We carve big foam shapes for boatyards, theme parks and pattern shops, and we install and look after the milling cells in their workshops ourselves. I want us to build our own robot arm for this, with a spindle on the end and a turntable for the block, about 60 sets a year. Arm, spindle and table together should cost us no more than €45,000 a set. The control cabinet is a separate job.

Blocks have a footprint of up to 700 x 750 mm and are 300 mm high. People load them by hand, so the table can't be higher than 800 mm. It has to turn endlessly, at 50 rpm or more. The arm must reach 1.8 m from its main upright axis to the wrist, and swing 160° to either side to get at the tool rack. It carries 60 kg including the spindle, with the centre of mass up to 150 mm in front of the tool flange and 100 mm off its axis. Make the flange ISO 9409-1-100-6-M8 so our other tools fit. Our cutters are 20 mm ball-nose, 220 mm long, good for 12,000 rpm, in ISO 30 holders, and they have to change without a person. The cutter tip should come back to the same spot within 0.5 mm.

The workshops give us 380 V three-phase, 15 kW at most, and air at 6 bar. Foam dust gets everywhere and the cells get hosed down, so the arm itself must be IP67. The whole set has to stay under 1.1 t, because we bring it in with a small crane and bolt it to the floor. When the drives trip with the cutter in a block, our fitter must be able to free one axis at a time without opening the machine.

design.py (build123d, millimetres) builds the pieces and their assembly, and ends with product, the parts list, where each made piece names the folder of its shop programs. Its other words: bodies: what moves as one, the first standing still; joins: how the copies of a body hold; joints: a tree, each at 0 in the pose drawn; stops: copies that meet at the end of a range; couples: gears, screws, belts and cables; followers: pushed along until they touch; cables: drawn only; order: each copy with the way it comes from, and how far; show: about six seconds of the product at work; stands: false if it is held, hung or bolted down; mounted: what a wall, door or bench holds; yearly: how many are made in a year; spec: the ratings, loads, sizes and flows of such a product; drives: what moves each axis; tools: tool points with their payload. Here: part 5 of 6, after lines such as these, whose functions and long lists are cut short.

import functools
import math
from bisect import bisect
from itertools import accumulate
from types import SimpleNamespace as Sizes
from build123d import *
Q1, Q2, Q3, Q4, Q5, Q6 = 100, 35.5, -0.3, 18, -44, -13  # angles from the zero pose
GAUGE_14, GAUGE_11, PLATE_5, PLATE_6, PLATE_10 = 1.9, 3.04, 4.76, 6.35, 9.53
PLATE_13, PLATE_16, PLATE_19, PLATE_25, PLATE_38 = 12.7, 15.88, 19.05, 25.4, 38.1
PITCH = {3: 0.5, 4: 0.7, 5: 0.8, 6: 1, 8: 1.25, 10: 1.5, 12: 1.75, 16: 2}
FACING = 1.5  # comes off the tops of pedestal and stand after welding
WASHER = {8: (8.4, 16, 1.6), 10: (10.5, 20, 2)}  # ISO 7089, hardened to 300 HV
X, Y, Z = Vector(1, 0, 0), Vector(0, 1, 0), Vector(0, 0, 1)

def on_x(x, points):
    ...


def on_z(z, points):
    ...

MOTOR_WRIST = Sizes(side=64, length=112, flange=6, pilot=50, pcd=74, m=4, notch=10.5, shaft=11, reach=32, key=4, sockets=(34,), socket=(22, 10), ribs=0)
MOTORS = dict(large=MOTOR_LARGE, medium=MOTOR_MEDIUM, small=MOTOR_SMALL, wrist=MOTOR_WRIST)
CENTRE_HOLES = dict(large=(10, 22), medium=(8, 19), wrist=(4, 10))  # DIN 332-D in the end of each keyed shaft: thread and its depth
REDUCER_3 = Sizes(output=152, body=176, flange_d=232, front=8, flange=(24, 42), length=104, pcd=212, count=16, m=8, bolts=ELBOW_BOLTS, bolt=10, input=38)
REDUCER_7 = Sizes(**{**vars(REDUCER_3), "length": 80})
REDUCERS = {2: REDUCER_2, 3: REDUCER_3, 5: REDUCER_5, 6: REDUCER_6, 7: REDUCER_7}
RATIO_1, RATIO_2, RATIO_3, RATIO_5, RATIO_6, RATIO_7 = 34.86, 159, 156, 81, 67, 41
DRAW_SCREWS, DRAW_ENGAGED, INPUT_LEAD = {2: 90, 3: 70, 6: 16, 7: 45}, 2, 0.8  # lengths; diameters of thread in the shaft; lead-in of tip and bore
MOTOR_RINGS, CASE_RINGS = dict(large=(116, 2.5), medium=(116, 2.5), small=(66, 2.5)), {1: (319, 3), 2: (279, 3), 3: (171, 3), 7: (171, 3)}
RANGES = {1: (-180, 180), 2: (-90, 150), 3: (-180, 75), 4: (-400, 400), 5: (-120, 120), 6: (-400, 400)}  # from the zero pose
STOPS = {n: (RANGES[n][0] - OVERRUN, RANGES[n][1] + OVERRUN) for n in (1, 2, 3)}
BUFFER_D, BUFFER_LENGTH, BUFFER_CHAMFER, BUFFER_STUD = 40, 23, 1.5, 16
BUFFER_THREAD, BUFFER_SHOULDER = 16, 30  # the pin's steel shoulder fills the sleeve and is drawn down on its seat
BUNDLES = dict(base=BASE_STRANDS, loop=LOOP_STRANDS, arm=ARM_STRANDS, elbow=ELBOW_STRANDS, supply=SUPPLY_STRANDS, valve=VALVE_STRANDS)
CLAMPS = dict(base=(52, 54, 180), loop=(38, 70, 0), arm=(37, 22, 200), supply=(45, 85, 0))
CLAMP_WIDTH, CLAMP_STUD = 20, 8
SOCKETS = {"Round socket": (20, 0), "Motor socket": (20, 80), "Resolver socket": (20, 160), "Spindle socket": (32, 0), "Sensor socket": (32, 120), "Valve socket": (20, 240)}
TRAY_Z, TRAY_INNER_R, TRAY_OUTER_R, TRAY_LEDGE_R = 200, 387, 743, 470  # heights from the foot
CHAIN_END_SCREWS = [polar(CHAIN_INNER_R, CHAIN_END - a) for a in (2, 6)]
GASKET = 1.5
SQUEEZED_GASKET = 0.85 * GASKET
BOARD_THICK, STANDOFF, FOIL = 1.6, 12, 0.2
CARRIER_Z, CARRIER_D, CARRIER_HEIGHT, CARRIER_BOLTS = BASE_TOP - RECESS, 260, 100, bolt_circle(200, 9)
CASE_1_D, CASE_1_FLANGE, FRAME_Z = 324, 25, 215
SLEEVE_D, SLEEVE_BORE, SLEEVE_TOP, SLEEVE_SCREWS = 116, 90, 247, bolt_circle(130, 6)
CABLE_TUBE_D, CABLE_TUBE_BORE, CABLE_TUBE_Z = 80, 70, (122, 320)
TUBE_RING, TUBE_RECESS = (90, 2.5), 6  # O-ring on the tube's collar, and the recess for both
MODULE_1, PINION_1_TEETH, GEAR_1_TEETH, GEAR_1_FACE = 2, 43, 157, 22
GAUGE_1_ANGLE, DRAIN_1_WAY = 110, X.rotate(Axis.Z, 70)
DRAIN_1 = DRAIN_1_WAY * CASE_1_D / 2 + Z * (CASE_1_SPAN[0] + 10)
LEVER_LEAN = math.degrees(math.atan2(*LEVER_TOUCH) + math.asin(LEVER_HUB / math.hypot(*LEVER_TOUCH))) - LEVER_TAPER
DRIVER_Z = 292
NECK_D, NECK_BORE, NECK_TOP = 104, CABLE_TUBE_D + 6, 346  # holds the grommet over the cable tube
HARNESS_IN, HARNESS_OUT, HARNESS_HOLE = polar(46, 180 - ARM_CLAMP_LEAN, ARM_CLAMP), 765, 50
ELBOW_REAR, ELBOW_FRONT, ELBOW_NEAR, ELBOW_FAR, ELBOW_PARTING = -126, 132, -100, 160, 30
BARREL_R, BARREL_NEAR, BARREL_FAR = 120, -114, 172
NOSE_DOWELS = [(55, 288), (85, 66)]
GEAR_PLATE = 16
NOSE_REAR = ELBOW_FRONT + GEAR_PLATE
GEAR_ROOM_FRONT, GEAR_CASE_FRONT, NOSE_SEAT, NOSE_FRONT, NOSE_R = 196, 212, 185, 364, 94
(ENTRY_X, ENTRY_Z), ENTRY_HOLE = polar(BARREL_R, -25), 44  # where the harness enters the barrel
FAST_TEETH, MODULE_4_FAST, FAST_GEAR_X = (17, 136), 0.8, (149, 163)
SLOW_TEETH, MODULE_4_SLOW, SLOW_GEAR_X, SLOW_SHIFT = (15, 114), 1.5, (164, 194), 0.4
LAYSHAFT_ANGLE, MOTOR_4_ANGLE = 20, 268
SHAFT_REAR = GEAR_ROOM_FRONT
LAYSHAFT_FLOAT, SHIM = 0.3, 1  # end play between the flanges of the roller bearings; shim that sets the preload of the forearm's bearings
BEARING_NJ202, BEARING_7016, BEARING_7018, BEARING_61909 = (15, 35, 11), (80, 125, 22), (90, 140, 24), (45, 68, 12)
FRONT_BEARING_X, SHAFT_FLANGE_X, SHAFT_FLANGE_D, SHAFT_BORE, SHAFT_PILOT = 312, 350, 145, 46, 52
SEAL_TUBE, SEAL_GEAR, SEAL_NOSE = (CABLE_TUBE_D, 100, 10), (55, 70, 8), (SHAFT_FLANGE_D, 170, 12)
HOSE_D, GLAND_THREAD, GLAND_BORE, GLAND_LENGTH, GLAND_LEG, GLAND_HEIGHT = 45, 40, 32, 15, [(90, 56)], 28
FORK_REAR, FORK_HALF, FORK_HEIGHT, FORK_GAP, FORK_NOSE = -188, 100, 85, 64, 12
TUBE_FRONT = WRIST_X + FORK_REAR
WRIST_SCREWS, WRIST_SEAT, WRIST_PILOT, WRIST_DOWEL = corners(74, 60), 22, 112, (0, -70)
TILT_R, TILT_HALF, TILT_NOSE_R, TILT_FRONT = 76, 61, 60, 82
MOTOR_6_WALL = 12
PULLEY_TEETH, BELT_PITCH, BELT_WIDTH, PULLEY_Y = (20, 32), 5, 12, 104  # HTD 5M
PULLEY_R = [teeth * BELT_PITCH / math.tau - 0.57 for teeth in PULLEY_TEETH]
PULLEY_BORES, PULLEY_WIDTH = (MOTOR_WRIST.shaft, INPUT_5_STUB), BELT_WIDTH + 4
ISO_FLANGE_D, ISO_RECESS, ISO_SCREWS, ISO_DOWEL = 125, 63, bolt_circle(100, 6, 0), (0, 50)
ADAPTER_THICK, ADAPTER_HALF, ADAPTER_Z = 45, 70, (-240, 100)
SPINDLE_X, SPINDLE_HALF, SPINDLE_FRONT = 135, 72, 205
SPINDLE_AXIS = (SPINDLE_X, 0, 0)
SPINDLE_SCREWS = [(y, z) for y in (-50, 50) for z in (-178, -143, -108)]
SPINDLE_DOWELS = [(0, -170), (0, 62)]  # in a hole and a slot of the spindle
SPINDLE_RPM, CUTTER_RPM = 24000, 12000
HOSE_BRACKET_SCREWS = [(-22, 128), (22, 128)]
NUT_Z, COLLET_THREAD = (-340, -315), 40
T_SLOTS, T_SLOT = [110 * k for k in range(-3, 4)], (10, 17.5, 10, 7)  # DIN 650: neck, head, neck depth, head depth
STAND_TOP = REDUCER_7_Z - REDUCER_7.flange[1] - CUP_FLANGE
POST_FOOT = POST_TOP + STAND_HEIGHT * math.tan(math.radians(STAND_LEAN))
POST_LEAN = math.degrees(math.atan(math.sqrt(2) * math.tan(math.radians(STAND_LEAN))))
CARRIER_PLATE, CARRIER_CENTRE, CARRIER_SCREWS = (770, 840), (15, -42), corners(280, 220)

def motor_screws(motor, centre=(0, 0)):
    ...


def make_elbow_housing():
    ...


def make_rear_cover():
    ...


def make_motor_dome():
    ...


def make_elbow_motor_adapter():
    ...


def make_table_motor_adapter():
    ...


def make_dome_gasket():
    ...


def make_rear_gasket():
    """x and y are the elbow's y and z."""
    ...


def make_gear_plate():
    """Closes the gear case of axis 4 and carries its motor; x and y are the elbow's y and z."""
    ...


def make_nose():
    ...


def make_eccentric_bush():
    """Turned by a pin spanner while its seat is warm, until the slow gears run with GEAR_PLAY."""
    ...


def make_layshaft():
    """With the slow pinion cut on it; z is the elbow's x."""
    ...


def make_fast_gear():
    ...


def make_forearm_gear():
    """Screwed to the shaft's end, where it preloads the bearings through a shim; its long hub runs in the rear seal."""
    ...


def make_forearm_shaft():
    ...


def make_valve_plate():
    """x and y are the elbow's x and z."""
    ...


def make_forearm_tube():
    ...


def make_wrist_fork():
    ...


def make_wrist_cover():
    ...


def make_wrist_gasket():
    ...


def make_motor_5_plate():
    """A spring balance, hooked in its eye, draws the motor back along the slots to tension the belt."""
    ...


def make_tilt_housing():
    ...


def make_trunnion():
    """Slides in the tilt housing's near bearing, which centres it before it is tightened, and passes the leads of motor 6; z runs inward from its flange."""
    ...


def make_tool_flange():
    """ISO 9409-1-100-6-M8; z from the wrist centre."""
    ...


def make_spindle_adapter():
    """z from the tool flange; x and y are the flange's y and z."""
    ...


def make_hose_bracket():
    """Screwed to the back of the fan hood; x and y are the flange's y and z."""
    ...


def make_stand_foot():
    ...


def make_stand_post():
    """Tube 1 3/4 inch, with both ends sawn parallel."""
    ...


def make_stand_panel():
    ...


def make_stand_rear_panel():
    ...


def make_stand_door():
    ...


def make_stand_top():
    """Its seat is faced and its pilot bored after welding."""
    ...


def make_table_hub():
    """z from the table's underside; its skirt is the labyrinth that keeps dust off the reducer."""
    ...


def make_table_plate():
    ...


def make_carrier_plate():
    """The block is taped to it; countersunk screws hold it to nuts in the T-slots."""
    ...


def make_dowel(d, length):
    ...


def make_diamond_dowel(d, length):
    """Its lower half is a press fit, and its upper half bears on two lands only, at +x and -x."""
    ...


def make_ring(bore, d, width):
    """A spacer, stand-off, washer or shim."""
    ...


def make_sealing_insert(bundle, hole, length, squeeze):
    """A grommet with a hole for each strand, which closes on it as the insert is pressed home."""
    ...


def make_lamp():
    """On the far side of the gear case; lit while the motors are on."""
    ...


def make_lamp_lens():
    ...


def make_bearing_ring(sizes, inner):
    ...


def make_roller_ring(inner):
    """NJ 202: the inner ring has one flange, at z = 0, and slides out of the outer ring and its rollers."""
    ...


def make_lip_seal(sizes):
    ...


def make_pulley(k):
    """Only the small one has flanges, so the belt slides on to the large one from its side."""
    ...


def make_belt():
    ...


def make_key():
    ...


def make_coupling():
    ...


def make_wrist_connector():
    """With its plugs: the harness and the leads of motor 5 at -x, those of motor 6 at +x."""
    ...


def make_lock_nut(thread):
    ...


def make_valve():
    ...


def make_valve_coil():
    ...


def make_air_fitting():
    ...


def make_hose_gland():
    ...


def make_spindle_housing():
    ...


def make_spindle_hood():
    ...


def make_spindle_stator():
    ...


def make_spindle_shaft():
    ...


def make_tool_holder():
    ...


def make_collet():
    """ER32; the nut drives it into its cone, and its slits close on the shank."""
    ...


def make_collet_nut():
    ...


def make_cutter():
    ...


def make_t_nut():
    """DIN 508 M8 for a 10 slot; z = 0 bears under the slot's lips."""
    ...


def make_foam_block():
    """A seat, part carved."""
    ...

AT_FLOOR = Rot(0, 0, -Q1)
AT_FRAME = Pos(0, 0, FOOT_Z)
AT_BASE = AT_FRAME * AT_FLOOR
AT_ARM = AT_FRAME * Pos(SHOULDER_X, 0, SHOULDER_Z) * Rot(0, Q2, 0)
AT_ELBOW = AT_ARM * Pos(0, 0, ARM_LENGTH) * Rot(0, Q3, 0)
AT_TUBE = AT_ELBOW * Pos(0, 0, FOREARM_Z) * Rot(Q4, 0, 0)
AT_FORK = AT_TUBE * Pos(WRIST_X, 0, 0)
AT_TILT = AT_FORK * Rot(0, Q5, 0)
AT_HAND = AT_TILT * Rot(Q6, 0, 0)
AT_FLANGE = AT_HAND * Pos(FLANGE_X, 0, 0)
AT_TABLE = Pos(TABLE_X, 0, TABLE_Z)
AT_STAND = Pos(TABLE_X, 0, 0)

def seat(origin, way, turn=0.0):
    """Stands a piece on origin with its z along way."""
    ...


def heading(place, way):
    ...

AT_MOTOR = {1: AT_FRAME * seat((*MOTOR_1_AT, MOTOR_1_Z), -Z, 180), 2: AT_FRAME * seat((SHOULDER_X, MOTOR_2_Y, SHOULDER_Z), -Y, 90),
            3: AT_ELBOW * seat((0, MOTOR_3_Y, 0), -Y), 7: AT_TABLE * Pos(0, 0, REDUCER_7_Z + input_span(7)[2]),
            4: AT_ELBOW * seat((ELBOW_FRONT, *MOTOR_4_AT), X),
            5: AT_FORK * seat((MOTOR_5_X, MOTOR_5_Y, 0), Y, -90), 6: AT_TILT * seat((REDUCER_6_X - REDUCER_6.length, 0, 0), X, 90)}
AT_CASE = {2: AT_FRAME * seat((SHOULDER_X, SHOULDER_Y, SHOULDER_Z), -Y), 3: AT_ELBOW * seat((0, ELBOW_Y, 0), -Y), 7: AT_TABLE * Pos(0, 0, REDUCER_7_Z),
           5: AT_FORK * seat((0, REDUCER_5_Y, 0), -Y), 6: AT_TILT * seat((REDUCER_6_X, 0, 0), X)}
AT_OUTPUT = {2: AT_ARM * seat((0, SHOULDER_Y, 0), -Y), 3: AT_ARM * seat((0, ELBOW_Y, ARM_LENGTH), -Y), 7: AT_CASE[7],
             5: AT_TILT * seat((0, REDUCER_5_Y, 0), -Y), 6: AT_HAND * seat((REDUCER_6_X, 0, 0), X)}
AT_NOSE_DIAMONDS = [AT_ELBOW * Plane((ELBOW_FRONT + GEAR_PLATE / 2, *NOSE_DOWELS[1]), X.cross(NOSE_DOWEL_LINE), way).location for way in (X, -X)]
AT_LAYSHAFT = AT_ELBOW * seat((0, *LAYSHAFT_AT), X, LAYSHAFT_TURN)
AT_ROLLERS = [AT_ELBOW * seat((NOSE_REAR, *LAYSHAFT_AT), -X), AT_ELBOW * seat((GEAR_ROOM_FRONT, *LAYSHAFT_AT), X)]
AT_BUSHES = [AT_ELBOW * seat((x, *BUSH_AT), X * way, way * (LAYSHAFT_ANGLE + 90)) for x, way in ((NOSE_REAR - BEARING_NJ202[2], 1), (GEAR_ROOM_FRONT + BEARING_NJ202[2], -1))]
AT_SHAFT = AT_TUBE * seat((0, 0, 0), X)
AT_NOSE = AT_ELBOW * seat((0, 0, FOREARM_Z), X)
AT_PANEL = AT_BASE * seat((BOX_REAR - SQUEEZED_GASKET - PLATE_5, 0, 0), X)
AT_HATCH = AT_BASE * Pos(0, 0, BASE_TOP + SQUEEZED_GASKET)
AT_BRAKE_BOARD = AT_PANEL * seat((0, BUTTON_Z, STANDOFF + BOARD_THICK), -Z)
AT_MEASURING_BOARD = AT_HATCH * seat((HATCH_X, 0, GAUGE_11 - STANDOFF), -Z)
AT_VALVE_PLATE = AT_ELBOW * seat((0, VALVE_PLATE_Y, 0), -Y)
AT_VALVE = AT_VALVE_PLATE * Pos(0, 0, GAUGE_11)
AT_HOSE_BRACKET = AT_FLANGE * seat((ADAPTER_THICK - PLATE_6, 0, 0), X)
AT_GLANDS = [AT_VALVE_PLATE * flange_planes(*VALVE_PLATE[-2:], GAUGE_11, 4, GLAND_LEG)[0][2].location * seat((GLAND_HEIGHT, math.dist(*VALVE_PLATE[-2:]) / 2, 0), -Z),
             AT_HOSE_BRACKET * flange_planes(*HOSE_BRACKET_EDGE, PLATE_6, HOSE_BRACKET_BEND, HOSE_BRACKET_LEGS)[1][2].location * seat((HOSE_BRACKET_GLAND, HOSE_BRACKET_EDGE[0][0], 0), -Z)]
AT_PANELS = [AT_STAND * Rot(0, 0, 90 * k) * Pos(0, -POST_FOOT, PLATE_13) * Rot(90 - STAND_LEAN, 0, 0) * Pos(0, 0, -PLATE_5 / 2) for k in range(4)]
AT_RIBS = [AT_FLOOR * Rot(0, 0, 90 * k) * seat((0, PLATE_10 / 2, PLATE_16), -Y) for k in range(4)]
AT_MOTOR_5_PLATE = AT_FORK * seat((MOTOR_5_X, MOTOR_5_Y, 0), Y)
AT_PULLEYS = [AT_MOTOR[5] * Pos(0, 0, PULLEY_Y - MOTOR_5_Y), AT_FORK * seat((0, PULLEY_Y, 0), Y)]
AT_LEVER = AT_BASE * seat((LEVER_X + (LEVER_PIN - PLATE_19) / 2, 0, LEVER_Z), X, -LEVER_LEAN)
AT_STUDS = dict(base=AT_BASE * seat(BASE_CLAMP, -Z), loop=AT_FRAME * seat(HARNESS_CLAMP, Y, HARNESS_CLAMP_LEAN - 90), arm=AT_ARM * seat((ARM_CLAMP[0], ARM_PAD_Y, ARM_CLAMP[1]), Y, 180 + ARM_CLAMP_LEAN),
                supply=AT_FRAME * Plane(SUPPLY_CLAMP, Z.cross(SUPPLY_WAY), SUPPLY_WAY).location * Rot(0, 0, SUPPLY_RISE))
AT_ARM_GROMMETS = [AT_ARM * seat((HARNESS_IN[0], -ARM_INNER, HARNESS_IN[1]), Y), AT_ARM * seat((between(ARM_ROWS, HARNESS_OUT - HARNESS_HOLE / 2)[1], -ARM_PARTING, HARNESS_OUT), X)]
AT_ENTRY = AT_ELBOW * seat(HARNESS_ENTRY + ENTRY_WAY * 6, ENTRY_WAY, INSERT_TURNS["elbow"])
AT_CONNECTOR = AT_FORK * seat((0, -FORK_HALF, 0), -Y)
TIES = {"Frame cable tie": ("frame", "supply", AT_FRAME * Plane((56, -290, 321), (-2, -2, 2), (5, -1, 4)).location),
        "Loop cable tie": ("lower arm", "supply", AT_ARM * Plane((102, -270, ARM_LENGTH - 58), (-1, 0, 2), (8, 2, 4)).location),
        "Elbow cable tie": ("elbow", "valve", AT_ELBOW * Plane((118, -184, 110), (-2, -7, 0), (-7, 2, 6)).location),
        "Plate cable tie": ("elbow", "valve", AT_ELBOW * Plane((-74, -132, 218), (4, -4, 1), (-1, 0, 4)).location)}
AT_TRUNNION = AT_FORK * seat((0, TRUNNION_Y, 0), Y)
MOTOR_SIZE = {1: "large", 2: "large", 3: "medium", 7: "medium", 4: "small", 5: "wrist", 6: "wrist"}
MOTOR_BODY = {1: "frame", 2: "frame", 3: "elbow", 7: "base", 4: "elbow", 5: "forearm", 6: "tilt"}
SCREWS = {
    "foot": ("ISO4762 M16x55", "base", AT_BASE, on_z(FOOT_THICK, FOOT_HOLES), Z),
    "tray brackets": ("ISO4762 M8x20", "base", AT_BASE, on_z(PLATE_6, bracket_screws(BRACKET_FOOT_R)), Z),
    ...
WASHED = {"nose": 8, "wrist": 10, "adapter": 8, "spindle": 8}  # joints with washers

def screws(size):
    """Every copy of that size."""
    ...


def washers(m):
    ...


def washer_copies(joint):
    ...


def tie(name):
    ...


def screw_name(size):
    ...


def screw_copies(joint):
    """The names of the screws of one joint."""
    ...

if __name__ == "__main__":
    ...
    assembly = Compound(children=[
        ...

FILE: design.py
        tie("Frame cable tie"),  # Frame cable tie-1
        tie("Loop cable tie"),  # Loop cable tie-1
        tie("Elbow cable tie"),  # Elbow cable tie-1
        tie("Plate cable tie"),  # Plate cable tie-1
        AT_ELBOW * make_elbow_housing(),  # Elbow housing-1
        AT_ENTRY * make_sealing_insert("elbow", ENTRY_HOLE, 20, 1.6),  # Elbow grommet-1
        AT_CASE[3] * Pos(0, 0, -REDUCER_3.flange[1]) * make_elbow_motor_adapter(),  # Elbow motor adapter-1
        AT_ELBOW * seat((0, BARREL_FAR, 0), Y) * make_dome_gasket(),  # Dome gasket-1
        AT_ELBOW * seat((0, BARREL_FAR + SQUEEZED_GASKET, 0), Y) * make_motor_dome(),  # Motor dome-1
        AT_ELBOW * seat((ELBOW_REAR - GASKET, 0, 0), X) * make_rear_gasket(),  # Rear gasket-1
        AT_ELBOW * Pos(-SQUEEZED_GASKET, 0, 0) * make_rear_cover(),  # Rear cover-1
        AT_ELBOW * seat((ELBOW_FRONT, 0, 0), X) * make_gear_plate(),  # Gear plate-1
        AT_ELBOW * seat((ELBOW_FRONT - 12, *NOSE_DOWELS[0]), X) * make_dowel(8, 40),  # Nose dowel-1
        *[place * make_diamond_dowel(8, GEAR_PLATE) for place in AT_NOSE_DIAMONDS],  # Nose diamond dowel
        AT_NOSE * seat((0, 0, NOSE_REAR - 1), -Z) * make_lip_seal(SEAL_GEAR),  # Gear seal-1
        AT_LAYSHAFT * make_layshaft(),  # Layshaft-1
        AT_LAYSHAFT * make_key(),  # Key-1
        AT_LAYSHAFT * make_fast_gear(),  # Fast gear-1
        *[place * make_roller_ring(True) for place in AT_ROLLERS],  # Layshaft bearing inner
        *[place * make_roller_ring(False) for place in AT_ROLLERS],  # Layshaft bearing outer
        *[place * make_eccentric_bush() for place in AT_BUSHES],  # Eccentric bush
        AT_ELBOW * make_nose(),  # Nose-1
        AT_ELBOW * make_lamp(),  # Signal lamp-1
        AT_ELBOW * make_lamp_lens(),  # Lamp lens-1
        AT_NOSE * Pos(0, 0, GEAR_ROOM_FRONT) * make_bearing_ring(BEARING_7016, True),  # Rear bearing inner-1
        AT_NOSE * Pos(0, 0, GEAR_ROOM_FRONT) * make_bearing_ring(BEARING_7016, False),  # Rear bearing outer-1
        AT_NOSE * Pos(0, 0, FRONT_BEARING_X) * make_bearing_ring(BEARING_7018, True),  # Front bearing inner-1
        AT_NOSE * Pos(0, 0, FRONT_BEARING_X) * make_bearing_ring(BEARING_7018, False),  # Front bearing outer-1
        AT_NOSE * Pos(0, 0, NOSE_FRONT - SEAL_NOSE[2]) * make_lip_seal(SEAL_NOSE),  # Nose seal-1
        AT_SHAFT * make_forearm_shaft(),  # Forearm shaft-1
        AT_SHAFT * make_forearm_gear(),  # Forearm gear-1
        AT_SHAFT * Pos(0, 0, SHAFT_REAR - SHIM) * make_ring(BEARING_7016[0], 92, SHIM),  # Preload shim-1
        AT_TUBE * make_forearm_tube(),  # Forearm tube-1
        AT_TUBE * seat((TUBE_FRONT - 10, *WRIST_DOWEL), X) * make_dowel(8, 20),  # Dowel-1
        AT_FORK * make_wrist_fork(),  # Wrist fork-1
        *[AT_FORK * seat((0, side * FORK_HALF, 0), Y * side) * make_wrist_gasket() for side in (1, -1)],  # Wrist gasket
        *[AT_FORK * seat((0, side * (FORK_HALF + SQUEEZED_GASKET), 0), Y * side) * make_wrist_cover() for side in (1, -1)],  # Wrist cover
        AT_MOTOR_5_PLATE * make_motor_5_plate(),  # Motor 5 plate-1
        AT_PULLEYS[0] * make_pulley(0),  # Small pulley-1
        AT_PULLEYS[1] * make_pulley(1),  # Large pulley-1
        AT_FORK * seat((0, PULLEY_Y + 2, 0), Y) * make_belt(),  # Belt-1
        AT_TRUNNION * make_trunnion(),  # Trunnion-1
        AT_CONNECTOR * make_wrist_connector(),  # Wrist connector-1
        AT_TILT * seat((0, -TILT_HALF, 0), Y) * make_bearing_ring(BEARING_61909, True),  # Tilt bearing inner-1
        AT_TILT * seat((0, -TILT_HALF, 0), Y) * make_bearing_ring(BEARING_61909, False),  # Tilt bearing outer-1
        AT_TILT * make_tilt_housing(),  # Tilt housing-1
        AT_HAND * seat((0, 0, 0), X) * make_tool_flange(),  # Tool flange-1
        AT_FLANGE * seat((-10, *ISO_DOWEL), X) * make_dowel(8, 20),  # Dowel-2
        AT_FLANGE * seat((0, 0, 0), X) * make_spindle_adapter(),  # Spindle adapter-1
        *[AT_FLANGE * seat((ADAPTER_THICK - 10, *p), X) * make_dowel(8, 20) for p in SPINDLE_DOWELS],  # Dowel
        AT_FLANGE * make_spindle_housing(),  # Spindle-1
        AT_FLANGE * make_spindle_hood(),  # Spindle hood-1
        AT_FLANGE * make_spindle_stator(),  # Spindle stator-1
        AT_FLANGE * make_spindle_shaft(),  # Spindle shaft-1
        AT_FLANGE * make_tool_holder(),  # Tool holder-1
        AT_FLANGE * make_collet(),  # Collet-1
        AT_FLANGE * make_collet_nut(),  # Collet nut-1
        AT_FLANGE * make_cutter(),  # Cutter-1
        AT_HOSE_BRACKET * make_hose_bracket(),  # Hose bracket-1
        AT_VALVE_PLATE * make_valve_plate(),  # Valve plate-1
        AT_VALVE * make_valve(),  # Valve-1
        AT_VALVE * make_valve_coil(),  # Valve coil-1
        AT_VALVE * make_air_fitting(),  # Air fitting-1
        AT_VALVE * make_coupling(),  # Sensor coupling-1
        *[place * make_hose_gland() for place in AT_GLANDS],  # Hose gland
        *[place * Pos(0, 0, -thick - 6) * make_lock_nut(GLAND_THREAD) for place, thick in zip(AT_GLANDS, (GAUGE_11, PLATE_6))],  # Gland nut
        AT_STAND * make_stand_foot(),  # Stand foot-1
        *[AT_STAND * Rot(0, 0, 45 + 90 * k) * Pos(math.sqrt(2) * POST_FOOT, 0, PLATE_13) * Rot(0, -POST_LEAN, 0) * make_stand_post() for k in range(4)],  # Stand post
        *[AT_PANELS[k] * make_stand_panel() for k in (0, 1, 3)],  # Stand panel
        AT_PANELS[2] * make_stand_rear_panel(),  # Stand rear panel-1
        AT_PANELS[2] * Pos(0, 0, PLATE_5) * make_stand_door(),  # Stand door-1
        AT_TABLE * Pos(0, 0, STAND_TOP + FACING - PLATE_19) * make_stand_top(),  # Stand top-1
        AT_CASE[7] * Pos(0, 0, -REDUCER_7.flange[1]) * make_table_motor_adapter(),  # Table motor adapter-1
        AT_TABLE * Pos(0, 0, -PLATE_38) * make_table_hub(),  # Table hub-1
        AT_TABLE * make_table_plate(),  # Table plate-1
        *[AT_TABLE * Pos(*p, -T_SLOT[2]) * make_t_nut() for p in CARRIER_SCREWS],  # T-slot nut
        AT_TABLE * make_carrier_plate(),  # Carrier plate-1
        AT_TABLE * Pos(0, 0, PLATE_6) * make_foam_block(),  # Foam block-1
        *screws("ISO10642 M4x10"),  # Countersunk screw M4x10
        *screws("ISO10642 M8x20"),  # Countersunk screw M8x20
        *screws("ISO4026 M4x8"),  # Set screw M4x8
        *screws("ISO4026 M8x10"),  # Set screw M8x10
        *screws("ISO4026 M10x10"),  # Set screw M10x10
        *screws("ISO4026 M12x12"),  # Set screw M12x12
        *screws("ISO4762 M3x8"),  # Cap screw M3x8
        *screws("ISO4762 M3x30"),  # Cap screw M3x30
        *screws("ISO4762 M4x8"),  # Cap screw M4x8
        *screws("ISO4762 M4x10"),  # Cap screw M4x10
        *screws("ISO4762 M4x12"),  # Cap screw M4x12
        *screws("ISO4762 M4x16"),  # Cap screw M4x16
        *screws("ISO4762 M5x8"),  # Cap screw M5x8
        *screws("ISO4762 M5x12"),  # Cap screw M5x12
        *screws("ISO4762 M5x16"),  # Cap screw M5x16
        *screws("ISO4762 M5x20"),  # Cap screw M5x20
        *screws("ISO4762 M5x30"),  # Cap screw M5x30
        *screws("ISO4762 M6x16"),  # Cap screw M6x16

        *screws("ISO4762 M6x20"),  # Cap screw M6x20
        *screws("ISO4762 M6x25"),  # Cap screw M6x25
        *screws("ISO4762 M6x30"),  # Cap screw M6x30
        *screws("ISO4762 M8x16"),  # Cap screw M8x16
        *screws("ISO4762 M8x20"),  # Cap screw M8x20
        *screws("ISO4762 M8x25"),  # Cap screw M8x25
        *screws("ISO4762 M8x35"),  # Cap screw M8x35
        *screws("ISO4762 M8x40"),  # Cap screw M8x40
        *screws("ISO4762 M8x45"),  # Cap screw M8x45
        *screws("ISO4762 M8x70"),  # Cap screw M8x70
        *screws("ISO4762 M10x25"),  # Cap screw M10x25
        *screws("ISO4762 M10x35"),  # Cap screw M10x35
        *screws("ISO4762 M10x45"),  # Cap screw M10x45
        *screws("ISO4762 M10x55"),  # Cap screw M10x55
        *screws("ISO4762 M10x90"),  # Cap screw M10x90
        *screws("ISO4762 M12x45"),  # Cap screw M12x45
        *screws("ISO4762 M16x55"),  # Cap screw M16x55
        *washers(8),  # Washer M8
        *washers(10),  # Washer M10
    ])


# ================================================================ pieces
PAINT, DARK, STEEL, STAINLESS = "#c4c5c2 paint", "#1c1c1e plastic", "zinc steel", "stainless steel"
MADE = {
    "mild steel S235": {"Floor plate": PAINT, "Column": PAINT, "Pedestal rib": PAINT, "Socket rib": PAINT, "Top plate": PAINT, "Tray bracket": STEEL, "Chain driver": PAINT, "Connector plate": STEEL, "Board cover": STEEL,
                        "Lower clamp plate": STEEL, "Upper clamp plate": STEEL, "Long clamp bar": STEEL, "Short clamp bar": STEEL, "Motor 5 plate": STEEL, "Bottom cover": PAINT,
                        **dict.fromkeys(["Stand foot", "Stand post", "Stand panel", "Stand rear panel", "Stand door", "Stand top"], "#77766c paint")},
    "stainless steel 304": dict.fromkeys(["Left tray floor", "Right tray floor", "Tray wall", "Tray rim", "Chain anchor", "Valve plate", "Hose bracket"], STAINLESS),
    "ductile iron": dict.fromkeys(["Base", "Frame", "Lower arm", "Tilt housing"], PAINT),
    "aluminium A356": dict.fromkeys(["Elbow housing", "Rear cover", "Motor dome", "Nose", "Forearm tube", "Wrist fork", "Wrist cover"], PAINT),
    "aluminium 6061-T6": {"Gear plate": PAINT, **dict.fromkeys(["Elbow motor adapter", "Table motor adapter", "Spindle adapter", "Table hub", "Table plate", "Carrier plate"], "aluminium")},
    "case-hardening steel 16MnCr5": dict.fromkeys(["Centre gear", "Axis 1 pinion", "Layshaft", "Fast gear", "Forearm gear"], "steel"),
    "alloy steel 42CrMo4": dict.fromkeys(["Forearm shaft", "Trunnion", "Tool flange"], "blackened steel"),
    "steel C45": {"Cable tube": "blackened steel", "Eccentric bush": "steel"},
    "rubber NBR": dict.fromkeys(["Connector gasket", "Cover gasket", "Dome gasket", "Rear gasket", "Wrist gasket", "Shoulder plug", "Elbow plug", "Window plug"], "black rubber"),
    "FR4": dict.fromkeys(["Measuring board", "Brake board"], "green plastic"),
    "structural steel S355": {"Stop lever": STEEL},
}
FOLDERS = {"Axis 1 pinion": "pinion_1"}


def bought(name, grams, finish="steel", material="steel", **more):
    return {"bought": name, "grams": grams, "finish": finish, "material": material, **more}


def threads(points, way, m, depth, male=False, pitch=None):
    return [{"male": male, "d": m, "pitch": pitch or PITCH[m], "from": list(p), "to": list(p - way * depth)} for p in points]


PIECES = {name: {"folder": FOLDERS.get(name, name.lower().replace(" ", "_")), "material": material, "finish": finish} for material, group in MADE.items() for name, finish in group.items()}
PIECES.update({screw_name(size): {"bought": size, "finish": STEEL} for size, *_ in SCREWS.values()})

# The motors are sealed and cool through their flanges: those in the wrist shed some 20 W each into 0.3 m2 of casting.
MOTOR_DATA = dict(large=("4 kW 28 Nm 5000 rpm, IP67", 24000), medium=("2 kW 12 Nm 5000 rpm", 11500), small=("0.8 kW 3.5 Nm 3000 rpm, pinion 17 teeth", 3700), wrist=("0.6 kW 1.9 Nm 6000 rpm", 1800))
MOTOR_PARTS = {"": (0.27, PAINT, "aluminium"), " stator": (0.4, "copper", "copper"), " rotor": (0.2, "steel", "steel"), " brake": (0.11, "blackened steel", "steel"), " resolver": (0.02, "brass", "steel")}
for size, (rating, grams) in MOTOR_DATA.items():
    for part, (share, finish, material) in MOTOR_PARTS.items():
        PIECES[f"{size.title()} motor{part}"] = bought(f"AC servo motor {rating}, 400 V, with 24 V brake, resolver and thermistor", round(share * grams), finish, material)
for size, (m, depth) in CENTRE_HOLES.items():
    PIECES[f"{size.title()} motor rotor"]["threads"] = threads([Z * MOTORS[size].reach], Z, m, depth)

REDUCER_DATA = {2: (3700, RATIO_2, 44000), 3: (1600, RATIO_3, 21000), 7: (1225, RATIO_7, 13900), 5: (245, RATIO_5, 3000), 6: (122, RATIO_6, 2600)}
for n, (rating, ratio, grams) in REDUCER_DATA.items():
    reducer = REDUCERS[n]
    name = f"cycloidal reducer {reducer.flange_d} x {reducer.length}, {rating} Nm, {ratio}:1, with main bearings and seals"
    PIECES[f"Reducer {n} case"] = bought(name, round(0.36 * grams), PAINT, threads=threads(on_z(-reducer.length, motor_screws(MOTOR_WRIST)), -Z, 4, MOTOR_6_WALL - 2) if n == 6 else [])
    PIECES[f"Reducer {n} output"] = bought(name, round(0.6 * grams), PAINT, threads=[] if n == 5 else threads(on_z(0, reducer.bolts), Z, reducer.bolt, 2 * reducer.bolt))
    PIECES[f"Reducer {n} input"] = bought(name, round(0.04 * grams))

REDUCER_1_NAME = f"hollow cycloidal reducer 376 x 111, 1960 Nm, {RATIO_1}:1, with main bearings and seals"
SPINDLE_NAME = f"spindle motor 4 kW 380 V {SPINDLE_RPM} rpm, ISO 30 with pneumatic drawbar, fan and sensors"
CHAIN_NAME = "cable carrier link chain 64 x 34 inside, 2.8 m, reverse bending, with end brackets, brass inserts and strain-relief combs"
LAMP_NAME = "LED signal lamp 24 V 1 W, yellow, IP67, with foot"
VALVE_NAME = "solenoid valve 5/2 G1/4 24 V 3 W, IP67, with push-in elbow and silencer"
for name, size, kind, grams in (("Rear bearing", "7016", "angular-contact ball bearing", 850), ("Front bearing", "7018", "angular-contact ball bearing", 1150), ("Tilt bearing", "61909-2RS C3", "ball bearing", 130)):
    PIECES.update({f"{name} inner": bought(f"{kind} {size}", round(0.35 * grams)), f"{name} outer": bought(f"{kind} {size}", round(0.65 * grams))})
for name, sizes, grams in (("Cable tube seal", SEAL_TUBE, 35), ("Gear seal", SEAL_GEAR, 15), ("Nose seal", SEAL_NOSE, 85)):
    PIECES[name] = bought("radial shaft seal %d x %d x %d" % sizes, grams, "black rubber", "rubber FKM")
for name, sizes in (("Motor", MOTOR_RINGS["large"]), ("Small motor", MOTOR_RINGS["small"]), ("Base", CASE_RINGS[1]), ("Shoulder", CASE_RINGS[2]), ("Adapter", CASE_RINGS[3]), ("Tube", TUBE_RING)):
    PIECES[f"{name} O-ring"] = {"bought": "ORING %gx%g" % sizes, "material": "rubber NBR"}
SOCKET_NAMES = {"Round socket": "M23, 12 poles, 24 V", "Motor socket": "M23, 3 + PE + 4 poles, 630 V 30 A", "Resolver socket": "M23, 9 poles, 24 V",
                "Spindle socket": "M40, 3 + PE poles, 630 V 45 A", "Sensor socket": "M40, 16 poles, 24 V", "Valve socket": "M23, 6 poles, 24 V"}
for name, (thread, key) in SOCKETS.items():
    PIECES[name] = bought(f"circular bulkhead socket {SOCKET_NAMES[name]}, IP67, keyed at {key} degrees, thread M{thread}, with seal and cable clamp", {20: 60, 32: 190}[thread], "nickel", "brass",
                          threads=threads([Vector()], Z, thread, 16, True, 1.5))
for name, bundle, grams in (("Base", "base", 110), ("Harness", "loop", 110), ("Arm", "arm", 50), ("Supply", "supply", 130)):
    PIECES[f"{name} clamp"] = bought(f"cable clamp {CLAMPS[bundle][0]} on an M8 stud, with split rubber insert of {len(BUNDLES[bundle])} holes", grams, STEEL, threads=threads([Vector()], Z, 8, CLAMP_STUD, True))
PIECES.update({
    "Layshaft bearing inner": bought("cylindrical roller bearing NJ 202 C4, inner ring", 11), "Layshaft bearing outer": bought("cylindrical roller bearing NJ 202 C4, outer ring with rollers", 38),
    **{f"Washer M{m}": {"bought": f"ISO7089 M{m}", "finish": STEEL} for m in WASHER},
    "Diamond dowel": bought("diamond dowel pin 12 x 30, hardened and ground, shank r6", 22),
    "Nose diamond dowel": bought("diamond dowel pin 8 x 16, hardened and ground, shank r6", 5),
    "Shoulder screw": bought("shoulder screw ISO 7379 20 x 20, thread M16", 150, "blackened steel", threads=threads([Vector()], Z, 16, 22, True)),
    "Stop buffer": bought(f"stop pin M{BUFFER_THREAD}, class 12.9, with a shoulder of {BUFFER_SHOULDER} in a polyurethane sleeve {BUFFER_D} x {BUFFER_LENGTH}", 155, DARK,
                          threads=threads([Vector()], Z, BUFFER_THREAD, BUFFER_STUD, True)),
    "Reducer 1 carrier": bought(REDUCER_1_NAME, 29000, threads=threads(on_z(CARRIER_Z, CARRIER_BOLTS), -Z, 16, 32)),
    "Reducer 1 case": bought(REDUCER_1_NAME, 23000, PAINT, threads=threads([DRAIN_1], DRAIN_1_WAY, 12, 20)),
    "Reducer 1 input": bought(REDUCER_1_NAME, 4000, threads=threads(on_z(SLEEVE_TOP, SLEEVE_SCREWS), Z, 8, 10)),
    "Foot dowel": {"bought": "ISO2338 12x30"}, "Nose dowel": {"bought": "ISO2338 8x40"}, "Dowel": {"bought": "ISO2338 8x20"}, "Stand-off": {"bought": f"STANDOFF M3x{STANDOFF}"},
    "Key": bought("parallel key DIN 6885 5 x 5 x 12", 2),
    **{name: bought(f"toothed pulley HTD 5M, {teeth} teeth, with keyway", grams, "aluminium", "aluminium", threads=threads([Vector(-r, 0, PULLEY_WIDTH / 2)], -X, 4, r - bore / 2))
       for name, grams, teeth, r, bore in zip(("Small pulley", "Large pulley"), (35, 85), PULLEY_TEETH, PULLEY_R, PULLEY_BORES)},
    "Belt": bought("toothed belt HTD 400-5M-12", 20, "black rubber", "rubber CR"),
    "Cable chain": bought(CHAIN_NAME, 4100, DARK, "PA6-GF30"),
    "Chain end": bought(CHAIN_NAME, 60, DARK, "PA6-GF30", threads=threads(on_z(DRIVER_Z - TRAY_Z, CHAIN_END_SCREWS), Z, 6, 11.9)),
    "Damper": bought("polyurethane buffer 90 x 42 x 16 on a steel plate", 110, DARK, "polyurethane"),
    **{name: bought("cable tie 200 x 4.8", 1, DARK, "PA6") for name in ("Lower cable tie", "Upper cable tie", *TIES)},
    **{f"{name} grommet": bought(f"split cable grommet for a {hole} mm hole", grams, "black rubber", "rubber NBR") for name, hole, grams in (("Base", CABLE_TUBE_BORE, 35), ("Arm", HARNESS_HOLE, 14))},
    **{f"{name} grommet": bought(f"split sealing grommet for {len(BUNDLES[bundle])} cables in a {hole} mm hole", grams, "black rubber", "rubber NBR")
       for name, bundle, hole, grams in (("Frame", "base", NECK_BORE, 150), ("Elbow", "elbow", ENTRY_HOLE, 38))},
    "Signal lamp": bought(LAMP_NAME, 45, PAINT, "aluminium"), "Lamp lens": bought(LAMP_NAME, 6, "#e8d21e plastic", "PC"),
    "Button foil": bought("self-adhesive embossed polyester membrane", 1, DARK, "PET"),
    "Preload shim": bought("shim ring 80 x 92, chosen from 0.8 to 1.2 in steps of 0.02", 13), "Anchor nut": {"bought": "ISO7040 M5", "finish": STEEL},
    "Clamp spacer": bought("spacer sleeve 5.3 x 10 x 17", 6, STEEL),
    "Power socket": bought("heavy-duty bulkhead socket, size 24B, IP67, 35 A 690 V power and 10 A brake contacts, with gasket", 320, "#8d9092 paint", "aluminium"),
    "Table brake button": bought("panel push button with guard collar, 24 V 5 A, thread M20, with varistor for the brake", 45, DARK, "PA6", threads=threads([Vector()], Z, 20, 16, True, 1.5)),
    "Wrist connector": bought("keyed connector block for two motors and two resolvers, 630 V 10 A, with plugs", 45, DARK, "PA6"),
    "Sensor coupling": bought("sealed cable coupling, IP67, 12 poles, 24 V 4 A, with plugs and cable clamps", 50, DARK, "PA6"),
    "Air inlet": bought("push-in bulkhead union for 12 mm tube, thread M20, with seal", 55, "nickel", "brass", threads=threads([Vector()], Z, 20, 16, True, 1.5)),
    **{name: bought(f"lock nut M{thread} x 1.5", grams, "nickel", "brass", threads=threads([Z * 6], Z, thread, 6, pitch=1.5)) for name, thread, grams in (("Socket nut", 20, 10), ("Large socket nut", 32, 30))},
    "Brake button": bought("sealed push button for boards, 24 V 2 A", 3, DARK, "PA6"),
    "Board socket": bought("keyed board connector, 8 poles, 2 mm pitch, with plug", 2, "white plastic", "PA6"),
    "Brake socket": bought("keyed board connector, 9 poles, 3.96 mm pitch, 10 A, with plug", 6, "white plastic", "PA6"),
    "Earth lug": bought("crimp ring lug M5 for 4 mm2 earth wire, bent 90 degrees", 2, "nickel", "copper"), "Lock washer": bought("serrated lock washer DIN 6798 A M5", 0.3, STEEL),
    "Valve": bought(VALVE_NAME, 330, "aluminium", "aluminium"), "Valve coil": bought(VALVE_NAME, 110, DARK, "PA6"), "Air fitting": bought(VALVE_NAME, 25, DARK, "PA6"),
    "Hose gland": bought("conduit gland for corrugated hose NW 36, thread M40", 45, DARK, "PA6", threads=threads([Vector()], Z, GLAND_THREAD, GLAND_LENGTH, True, 1.5)),
    "Gland nut": bought("lock nut M40 x 1.5", 8, DARK, "PA6", threads=threads([Z * 6], Z, GLAND_THREAD, 6, pitch=1.5)),
    "Spindle": bought(SPINDLE_NAME, 10000, "aluminium", "aluminium", threads=threads(on_x(ADAPTER_THICK, SPINDLE_SCREWS), -X, 8, 17)),
    "Spindle hood": bought(SPINDLE_NAME, 2000, "#232325 paint", "aluminium", threads=threads(on_x(ADAPTER_THICK, HOSE_BRACKET_SCREWS), -X, 6, 12)),
    "Spindle stator": bought(SPINDLE_NAME, 5500, "copper", "copper"), "Spindle shaft": bought(SPINDLE_NAME, 4500),
    "Tool holder": bought("collet chuck ISO 30 ER32 with pull stud", 500, threads=threads([Vector(SPINDLE_X, 0, NUT_Z[1] + 2)], Z, COLLET_THREAD, 18, True, 1.5)),
    "Collet": bought("spring collet ER32, 20 mm", 90),
    "Collet nut": bought("collet nut ER32", 160, "blackened steel", threads=threads([Vector(SPINDLE_X, 0, NUT_Z[1])], Z, COLLET_THREAD, 19, pitch=1.5)),
    "Cutter": bought(f"ball-nose foam cutter 20 x 220, {CUTTER_RPM} rpm at most", 480),
    "T-slot nut": bought("T-slot nut DIN 508 M8 x 10", 12, "blackened steel", threads=threads([Z * 6], Z, 8, 12)),
    "Foam block": bought("rigid polyurethane foam block, 80 kg/m3", 10000, "#f0cf8a plastic", "polyurethane", prop=True),
})


# ================================================================ bodies and joints
def copies(name, *numbers):
    return [f"{name}-{n}" for n in numbers]


def motor_copy(n, part=""):
    size = MOTOR_SIZE[n]
    return f"{size.title()} motor{part}-{[k for k, s in MOTOR_SIZE.items() if s == size].index(n) + 1}"


def motor_copies(n):
    return [motor_copy(n, part) for part in MOTOR_PARTS]


NOSE_PINS = ["Nose dowel-1", *copies("Nose diamond dowel", 1, 2)]
BODIES = {
    "base": ["Base-1"],
    "frame": ["Frame-1", "Reducer 1 case-1", "Cable tube seal-1", "Reducer 2 case-1", "Harness clamp-1", "Chain driver-1", "Chain end-1", "Base O-ring-1", "Shoulder O-ring-1", *copies("Motor O-ring", 1, 2),
              "Frame grommet-1", "Supply clamp-1", "Stop buffer-1", *copies("Clamp spacer", 5, 6), "Long clamp bar-2"],
    "stop lever": ["Stop lever-1"],
    "centre gear": ["Centre gear-1", "Reducer 1 input-1"],
    "lower arm": ["Lower arm-1", "Reducer 2 output-1", "Reducer 3 output-1", "Shoulder plug-1", "Elbow plug-1", *copies("Window plug", 1, 2), *copies("Arm grommet", 1, 2), "Damper-1", "Lower clamp plate-1", "Upper clamp plate-1",
                  *copies("Clamp spacer", 1, 2, 3, 4), "Long clamp bar-1", "Short clamp bar-1", "Lower cable tie-1", "Upper cable tie-1", *copies("Stop buffer", 2, 3, 4), "Arm clamp-1", "Earth lug-2", "Lock washer-2"],
    "elbow": ["Elbow housing-1", "Reducer 3 case-1", "Elbow motor adapter-1", "Motor dome-1", "Rear cover-1", "Gear plate-1", *NOSE_PINS, "Gear seal-1", *copies("Layshaft bearing outer", 1, 2), "Nose-1",
              "Rear bearing outer-1", "Front bearing outer-1", "Nose seal-1", "Valve plate-1", "Valve-1", "Valve coil-1", "Air fitting-1", "Hose gland-1", "Gland nut-1",
              "Adapter O-ring-1", "Motor O-ring-3", "Small motor O-ring-1", "Elbow grommet-1", "Dome gasket-1", "Rear gasket-1", "Signal lamp-1", "Lamp lens-1", *copies("Eccentric bush", 1, 2), "Sensor coupling-1"],
    "layshaft": ["Layshaft-1", "Key-1", "Fast gear-1", *copies("Layshaft bearing inner", 1, 2)],
    "forearm": ["Forearm tube-1", "Forearm shaft-1", "Forearm gear-1", "Preload shim-1", "Rear bearing inner-1", "Front bearing inner-1", "Dowel-1", "Wrist fork-1", *copies("Wrist cover", 1, 2), "Motor 5 plate-1", "Reducer 5 case-1",
                *copies("Wrist gasket", 1, 2), "Belt-1", "Trunnion-1", "Tilt bearing inner-1", "Wrist connector-1"],
    "input 5": ["Reducer 5 input-1", "Large pulley-1"],
    "tilt": ["Tilt housing-1", "Reducer 5 output-1", "Tilt bearing outer-1", "Reducer 6 case-1"],
    "hand": ["Tool flange-1", "Reducer 6 output-1", *copies("Dowel", 2, 3, 4), "Spindle adapter-1", "Spindle-1", "Spindle hood-1", "Spindle stator-1", "Hose bracket-1", "Hose gland-2", "Gland nut-2"],
    "cutter": ["Spindle shaft-1", "Tool holder-1", "Collet-1", "Collet nut-1", "Cutter-1"],
    "table": ["Table plate-1", "Table hub-1", "Reducer 7 output-1", *copies("T-slot nut", 1, 2, 3, 4), "Carrier plate-1", "Foam block-1"],
}
ON_ROTOR = {1: ["Axis 1 pinion-1"], 4: [], 5: ["Small pulley-1"], **{n: [f"Reducer {n} input-1"] for n in DRAW_SCREWS}}
for n, body in MOTOR_BODY.items():
    BODIES[body] += [motor_copy(n, part) for part in MOTOR_PARTS if part != " rotor"]
    BODIES[f"rotor {n}"] = [motor_copy(n, " rotor"), *ON_ROTOR[n]]
for joint, (_, body, *_) in SCREWS.items():
    BODIES[body] += screw_copies(joint) + (washer_copies(joint) if joint in WASHED else [])
for name, (body, *_) in TIES.items():
    BODIES[body].append(f"{name}-1")


def hinge(name, on, moves, place, way, limits=None, now=0):
    """limits count from the zero pose, and now is the angle as drawn."""
    return {"name": name, "type": "hinge", "on": on, "moves": moves, "at": list(place.position), "axis": list(heading(place, way)), **({"range": [a - now for a in limits]} if limits else {})}


# The ranges are the bare arm's. In the cell the controller keeps axis 2 under 95 degrees for the tray and its chain, axis 5 within -100 and 100 for the spindle,
# axes 4 and 6 within 180 each way for the hose, and axis 3 clear of tray and table and above -100 for the spindle's cables
JOINTS = [
    hinge("axis 1", "base", "frame", AT_FRAME * Pos(0, 0, FRAME_Z), Z, RANGES[1], Q1),
    hinge("axis 2", "frame", "lower arm", AT_OUTPUT[2], -Z, RANGES[2], Q2),
    hinge("axis 3", "lower arm", "elbow", AT_OUTPUT[3], -Z, RANGES[3], Q3),
    hinge("axis 4", "elbow", "forearm", AT_TUBE * Pos(FRONT_BEARING_X, 0, 0), X, RANGES[4], Q4),
    hinge("axis 5", "forearm", "tilt", AT_TILT, Y, RANGES[5], Q5),
    hinge("axis 6", "tilt", "hand", AT_OUTPUT[6], Z, RANGES[6], Q6),
    hinge("axis 7", "base", "table", AT_OUTPUT[7], Z),
    hinge("spindle", "hand", "cutter", AT_FLANGE * Pos(*SPINDLE_AXIS), Z),
    hinge("centre gear", "frame", "centre gear", AT_FRAME * Pos(0, 0, SLEEVE_TOP), Z),
    hinge("layshaft", "elbow", "layshaft", AT_LAYSHAFT * Pos(0, 0, SLOW_GEAR_X[0]), Z),
    hinge("input 5", "forearm", "input 5", AT_CASE[5], -Z),
    hinge("stop lever", "base", "stop lever", AT_LEVER * Pos(0, 0, PLATE_19 / 2), Z, (0, 2 * LEVER_LEAN)),
    *(hinge(f"rotor {n}", body, f"rotor {n}", AT_MOTOR[n], -Z if n < 4 else Z) for n, body in MOTOR_BODY.items()),
]
END_STOPS = [{"joint": f"axis {n}", "at": STOPS[n][end] - now, "between": [f"Stop buffer-{k}", lug]}
             for n, now, end, k, lug in ((2, Q2, 0, 2, "Frame-1"), (2, Q2, 1, 2, "Frame-1"), (3, Q3, 0, 4, "Elbow housing-1"), (3, Q3, 1, 3, "Nose-1"), (1, Q1, 1, 1, "Stop lever-1"))]
END_STOPS += [{"joint": "stop lever", "at": at, "between": ["Stop lever-1", "Base-1"]} for at in (0, 2 * LEVER_LEAN)]
FOLLOWERS = [{"joint": "stop lever", "between": ["Stop lever-1", "Stop buffer-1"], "pushed": True}]
COUPLES = [
    {"follows": "centre gear", "drive": "axis 1", "ratio": RATIO_1, "between": ["Reducer 1 input-1", "Reducer 1 carrier-1"], "unit": True},
    {"follows": "rotor 1", "drive": "centre gear", "ratio": -GEAR_1_TEETH / PINION_1_TEETH, "between": ["Axis 1 pinion-1", "Centre gear-1"]},
    {"follows": "rotor 2", "drive": "axis 2", "ratio": RATIO_2, "between": ["Reducer 2 input-1", "Reducer 2 output-1"], "unit": True},
    {"follows": "rotor 3", "drive": "axis 3", "ratio": -RATIO_3, "between": ["Reducer 3 input-1", "Reducer 3 output-1"], "unit": True},
    {"follows": "layshaft", "drive": "axis 4", "ratio": -SLOW_TEETH[1] / SLOW_TEETH[0], "between": ["Layshaft-1", "Forearm gear-1"]},
    {"follows": "rotor 4", "drive": "layshaft", "ratio": -FAST_TEETH[1] / FAST_TEETH[0], "between": [motor_copy(4, " rotor"), "Fast gear-1"]},
    {"follows": "input 5", "drive": "axis 5", "ratio": RATIO_5, "between": ["Reducer 5 input-1", "Reducer 5 output-1"], "unit": True},
    {"follows": "rotor 5", "drive": "input 5", "between": ["Small pulley-1", "Large pulley-1"], "belt": "Belt-1"},
    {"follows": "rotor 6", "drive": "axis 6", "ratio": -RATIO_6, "between": ["Reducer 6 input-1", "Reducer 6 output-1"], "unit": True},
    {"follows": "rotor 7", "drive": "axis 7", "ratio": RATIO_7, "between": ["Reducer 7 input-1", "Reducer 7 output-1"], "unit": True},
]
# Rated and peak N m, and degrees a second, at the joint. Motor x ratio x 0.82 (0.95 for spur gears) gives 2920, 3650, 1535, 202, 202, 104 and 403 N m.
RATINGS = {1: (1600, 3000, 175), 2: (3650, 7500, 175), 3: (1530, 3500, 175), 4: (200, 450, 250), 5: (200, 450, 250), 6: (104, 240, 360), 7: (340, 1000, 360)}
DRIVES = [{"joint": f"axis {n}", "by": [motor_copy(n, " stator"), motor_copy(n, " rotor")], "rated": rated, "peak": peak, "speed": speed, "brake": True} for n, (rated, peak, speed) in RATINGS.items()]
# The tool table gives the inverter each tool's top speed, and it runs no tool that has none: this cutter gets CUTTER_RPM, and only short ones SPINDLE_RPM.
DRIVES.append({"joint": "spindle", "by": ["Spindle stator-1", "Spindle shaft-1"], "rated": 3.2, "peak": 4, "speed": 6 * CUTTER_RPM, "brake": False})

RIBS = ["Pedestal rib-1", "Pedestal rib-2", "Socket rib-1", "Pedestal rib-3"]
TRAY_FLOORS = {1: "Left tray floor-1", 2: "Right tray floor-1"}
# The screwed faces of the base's foot, gear plate, nose, forearm gear, shaft, tube and fork take liquid flange sealant, which is not drawn
JOINS = [
    # MIG fillet welds on pedestal and stand, TIG stitches on the tray
    *([a, b, "weld"] for a in ("Column-1", *RIBS) for b in ("Floor plate-1", "Top plate-1")),
    *([rib, "Column-1", "weld"] for rib in RIBS), ["Bottom cover-1", "Top plate-1", "weld"],
    *([f"Tray {edge}-{k}", floor, "weld"] for edge in ("wall", "rim") for k, floor in TRAY_FLOORS.items()),
    *([a, b, "weld"] for a in (*copies("Stand post", 1, 2, 3, 4), *copies("Stand panel", 1, 2, 3), "Stand rear panel-1") for b in ("Stand foot-1", "Stand top-1")),
    ["Foot dowel-1", "Top plate-1", "press"], ["Diamond dowel-1", "Top plate-1", "press"], *([pin, "Gear plate-1", "press"] for pin in NOSE_PINS),
    ["Dowel-1", "Wrist fork-1", "press"], ["Dowel-2", "Tool flange-1", "press"], *([f"Dowel-{k}", "Spindle adapter-1", "press"] for k in (3, 4)),
    *([f"Stand-off-{k}", "Connector plate-1" if k <= 4 else "Board cover-1", "press"] for k in range(1, 9)),
    *([f"Brake button-{k}", "Brake board-1", "solder"] for k in range(1, 7)),
    *([f"Board socket-{k}", "Measuring board-1", "solder"] for k in range(1, 8)), ["Brake socket-1", "Brake board-1", "solder"],
    ["Cable tube-1", "Base-1", "press"], ["Cable tube seal-1", "Frame-1", "press"], ["Gear seal-1", "Gear plate-1", "press"], ["Nose seal-1", "Nose-1", "press"],
    *([plug, "Lower arm-1", "press"] for plug in ("Shoulder plug-1", "Elbow plug-1", *copies("Window plug", 1, 2), *copies("Arm grommet", 1, 2))),
    ["Base grommet-1", "Cable tube-1", "press"], ["Frame grommet-1", "Frame-1", "press"], ["Elbow grommet-1", "Elbow housing-1", "press"], ["Button foil-1", "Connector plate-1", "glue"],
    ["Fast gear-1", "Layshaft-1", "press"], *([f"Layshaft bearing inner-{k}", "Layshaft-1", "press"] for k in (1, 2)),
    *([f"Layshaft bearing outer-{k}", f"Eccentric bush-{k}", "press"] for k in (1, 2)), ["Eccentric bush-1", "Gear plate-1", "press"], ["Eccentric bush-2", "Nose-1", "press"],
    # the inner rings of the forearm's rear bearing and of the tilt bearing slide on their seats
    ["Front bearing inner-1", "Forearm shaft-1", "press"], *([f"{end} bearing outer-1", "Nose-1", "press"] for end in ("Front", "Rear")), ["Tilt bearing outer-1", "Tilt housing-1", "press"],
    ["Tool holder-1", "Spindle shaft-1", "press"],  # the drawbar's springs pull it into the taper, and air lets it go
    ["Cutter-1", "Collet-1", "press"],  # the nut closes the collet on the shank
    ["Foam block-1", "Carrier plate-1", "rests"],  # it is stuck down with double-sided tape, and prised off when it is done
]


# ================================================================ order of assembly
def put(names, place=None, way=Z, travel=60):
    names = [names] if isinstance(names, str) else list(names)
    return {"put": names, "from": list(heading(place, way)), "travel": travel} if place else {"put": names}


def screw_in(joint, extra=5):
    size, _, frame, _, way = SCREWS[joint]
    return put(screw_copies(joint), frame, way, int(size.rpartition("x")[2]) + extra)


def lay_washers(joint):
    _, _, frame, _, way = SCREWS[joint]
    return put(washer_copies(joint), frame, way, 200)


def group(name, *steps):
    return {"group": name, "steps": list(steps)}


def reducer_copies(n):
    return [f"Reducer {n} {part}-1" for part in ("case", "output", "input") if part != "input" or n not in DRAW_SCREWS]


def bearing(name, k=1):
    return [f"{name} bearing inner-{k}", f"{name} bearing outer-{k}"]


def sealed_reducer(n, ring):
    return group(f"reducer {n}", put(reducer_copies(n)), put(ring, AT_CASE[n], -Z, 80))


def geared_motor(n):
    """A motor takes its reducer's input gear on the bench."""
    return group(f"motor {n}", put(motor_copies(n)), put(f"Reducer {n} input-1", AT_MOTOR[n], Z, 60), screw_in(f"input gear {n}"))


def cup_drive(n, cup, ring):
    """Adapter cup and motor of axis 3 or 7."""
    return group(f"drive {n}", put(cup), screw_in(f"cup plugs {n}"), put(ring, AT_MOTOR[n], -Z, 20), put(f"@motor {n}", AT_MOTOR[n], -Z, 120), screw_in(f"motor {n}"))


ORDER = [
    group("top plate", put("Top plate-1"), put("Bottom cover-1", AT_FLOOR, -Z, 20)),
    put("Floor plate-1"), put("Column-1", AT_FLOOR), *(put(rib, place, X, 260) for rib, place in zip(RIBS, AT_RIBS)), put("@top plate", AT_FLOOR),
    put(["Spindle socket-1", "Sensor socket-1", "Valve socket-1"], AT_RIBS[2], -Z, 30), put([*copies("Large socket nut", 1, 2), "Socket nut-6"], AT_RIBS[2], Z, 30),
    # axis 1 is built upside down, and then set on the pedestal
    group("reducer 1", put(["Reducer 1 case-1", "Reducer 1 carrier-1", "Reducer 1 input-1"]), put("Base O-ring-1", AT_BASE, Z, 30), put("Centre gear-1", AT_BASE, Z, 30), screw_in("centre gear"), screw_in("drain 1")),
    group("base", put("Base-1"), put("Cable tube-1", AT_BASE), put("Tube O-ring-1", AT_BASE, Z, 200), put("Base grommet-1", AT_BASE, -Z, 50), put("Base clamp-1", AT_BASE, -Z, 100),
          put("Stop lever-1", AT_BASE, X, 30), put("Shoulder screw-1", AT_BASE, X, 50)),
    group("axis 1", put("Frame-1"), put("Cable tube seal-1", AT_FRAME, -Z, 120), screw_in("deck plug"), screw_in("level plug"), screw_in("drum plugs"), put("Harness clamp-1", AT_FRAME, Y, 20), put("Stop buffer-1", AT_FRAME, -Z, 25),
          put("@reducer 1", AT_FRAME, -Z, 80), screw_in("frame", 40), put("@base", AT_FRAME, -Z, 200), screw_in("carrier", 110), put("Frame grommet-1", AT_FRAME, Z, 25)),
    put(["Foot dowel-1", "Diamond dowel-1"], AT_BASE), put("@axis 1", AT_BASE), screw_in("foot"),
    group("brake board", put("Brake board-1"), put(copies("Brake button", *range(1, 7)), AT_BRAKE_BOARD, Z, 20), put("Brake socket-1", AT_BRAKE_BOARD, -Z, 20)),
    group("connector plate", put("Connector plate-1"), put(copies("Stand-off", 1, 2, 3, 4), AT_PANEL, -Z, 20), put("Power socket-1", AT_PANEL, -Z, 30), screw_in("power socket"),
          put(["Air inlet-1", "Round socket-1"], AT_PANEL, -Z, 30), put(copies("Socket nut", 1, 2), AT_PANEL, Z, 30), put("Lock washer-1", AT_PANEL, Z, 20),
          put("Earth lug-1", AT_PANEL, Z, 20), screw_in("earth"), put("@brake board", AT_PANEL, Z, 30), screw_in("brake board"), put("Button foil-1", AT_PANEL, -Z, 20)),
    put("Connector gasket-1", AT_PANEL, -Z, 20), put("@connector plate", AT_PANEL, -Z, 60), screw_in("connector plate"),
    group("measuring board", put("Measuring board-1"), put(copies("Board socket", *range(1, 8)), AT_MEASURING_BOARD, Z, 20)),
    group("board cover", put("Board cover-1"), put(copies("Stand-off", 5, 6, 7, 8), AT_HATCH, Z, 20), put("@measuring board", AT_HATCH, -Z, 20), screw_in("measuring board")),
    put("Cover gasket-1", AT_HATCH, Z, 20), put("@board cover", AT_HATCH), screw_in("board cover"),
    group("motor 1", put(motor_copies(1)), put("Motor O-ring-1", AT_FRAME, -Z, 70), put("Axis 1 pinion-1", AT_FRAME, -Z, 70), screw_in("pinion")), put("@motor 1", AT_FRAME, Z, 120), screw_in("motor 1"),
    # tray and chain
    put(copies("Tray bracket", 1, 2, 3, 4), AT_BASE, Z, 30), screw_in("tray brackets"),
    *(group(f"tray {k}", put(floor), put(f"Tray wall-{k}", AT_BASE, Z, 100), put(f"Tray rim-{k}", AT_BASE, Z, 100)) for k, floor in TRAY_FLOORS.items()),
    put("@tray 1", AT_BASE, Z, 700), put("@tray 2", AT_BASE, Z, 700), screw_in("tray"),
    put("Chain anchor-1", AT_FRAME, Z, 80), put(["Cable chain-1", "Chain end-1"], AT_FRAME, Z, 700), screw_in("chain anchor"), put(copies("Anchor nut", 1, 2), AT_FRAME, -Z, 15),
    put("Chain driver-1", AT_FRAME, Z, 20), screw_in("chain driver"), put(copies("Clamp spacer", 5, 6), AT_FRAME, Z, 20), put("Long clamp bar-2", AT_FRAME, Z, 20), screw_in("saddle"), put("Supply clamp-1", AT_STUDS["supply"], Z, 20),
    # axis 2
    sealed_reducer(2, "Shoulder O-ring-1"), put("@reducer 2", AT_FRAME, -Y, 150), screw_in("reducer 2"),
    geared_motor(2), put("Motor O-ring-2", AT_FRAME, Y, 20), put("@motor 2", AT_FRAME, Y, 150), screw_in("motor 2"),
    group("lower arm", put("Lower arm-1"), put([*copies("Stop buffer", 2, 3, 4), "Arm clamp-1", "Lock washer-2"], AT_ARM, Y, 25), put("Earth lug-2", AT_ARM, Y, 20), screw_in("arm earth")),
    put("@lower arm", AT_ARM, -Y), screw_in("shoulder hub", 40), put("Shoulder plug-1", AT_ARM, -Y, 30), put(copies("Window plug", 1, 2), AT_ARM, Y, 20), put("Damper-1", AT_ARM, X, 20), screw_in("damper"),
    *(put(f"Arm grommet-{k}", place, Z, 25) for k, place in enumerate(AT_ARM_GROMMETS, 1)),

    # axis 3
    geared_motor(3), cup_drive(3, "Elbow motor adapter-1", "Motor O-ring-3"), sealed_reducer(3, "Adapter O-ring-1"),
    group("elbow", put("Elbow housing-1"), put("Elbow grommet-1", AT_ENTRY, Z, 30), put("@drive 3", AT_ELBOW, -Y, 350), put("@reducer 3", AT_ELBOW, -Y, 100), screw_in("reducer 3")),
    put("@elbow", AT_ELBOW, Y), screw_in("elbow hub", 20), put("Elbow plug-1", AT_ARM, -Y, 30),
    # axis 4; its meshes are set on the bench, the slow one by the bushes and then the fast one by the motor
    group("layshaft", put("Layshaft-1"), put("Key-1", AT_LAYSHAFT, X, 20), put("Fast gear-1", AT_ELBOW, -X, 40), *(put(f"Layshaft bearing inner-{k}", place, Z, 20) for k, place in enumerate(AT_ROLLERS, 1))),
    *(group(f"bush {k}", put(f"Eccentric bush-{k}"), put(f"Layshaft bearing outer-{k}", place, Z, 20)) for k, place in enumerate(AT_BUSHES, 1)),
    group("gear plate", put("Gear plate-1"), put(NOSE_PINS[:2], AT_ELBOW, X, 40), put(NOSE_PINS[2], AT_ELBOW, -X, 20), put("Gear seal-1", AT_ELBOW, X, 20), put("@bush 1", AT_ELBOW, X, 20),
          put("Small motor O-ring-1", AT_ELBOW, -X, 20), put(motor_copies(4), AT_ELBOW, -X, 50), screw_in("motor 4")),
    put("@gear plate", AT_ELBOW, X, 200),
    group("tube", put("Forearm tube-1"), put("Forearm shaft-1", AT_TUBE, -X, 20), screw_in("shaft")),
    group("gears", put("Forearm gear-1"), put("Preload shim-1", AT_TUBE, X, 20), put("@layshaft", AT_ELBOW, Y.rotate(Axis.X, LAYSHAFT_ANGLE), 80)),
    group("nose", put("Nose-1"), put(bearing("Front"), AT_TUBE, X), put("Nose seal-1", AT_TUBE, X, 20), put("@bush 2", AT_TUBE, -X, 70), put(bearing("Rear"), AT_TUBE, -X, 80), put("@tube", AT_TUBE, X, 190),
          put("@gears", AT_TUBE, -X, 70), screw_in("forearm gear"), screw_in("nose plugs")),
    put("@nose", AT_TUBE, X, 90), lay_washers("nose"), screw_in("nose"), put(["Signal lamp-1", "Lamp lens-1"], AT_ELBOW, X, 20), screw_in("lamp"),
    # axes 5 and 6
    geared_motor(6), group("drive 6", put(reducer_copies(6)), put("@motor 6", AT_TILT, -X, 50), screw_in("motor 6")),
    group("tilt", put("Tilt housing-1"), put(bearing("Tilt"), AT_TILT, -Y, 20), put("@drive 6", AT_TILT, X, 160), screw_in("reducer 6"), put("Tool flange-1", AT_TILT, X, 20), screw_in("tool flange"),
          put("Dowel-2", AT_TILT, X, 20)),
    group("drive 5", put("Motor 5 plate-1"), put(motor_copies(5), AT_FORK, -Y, 50), screw_in("motor 5"), put("Small pulley-1", AT_FORK, Y, 30), screw_in("small pulley", 10)),
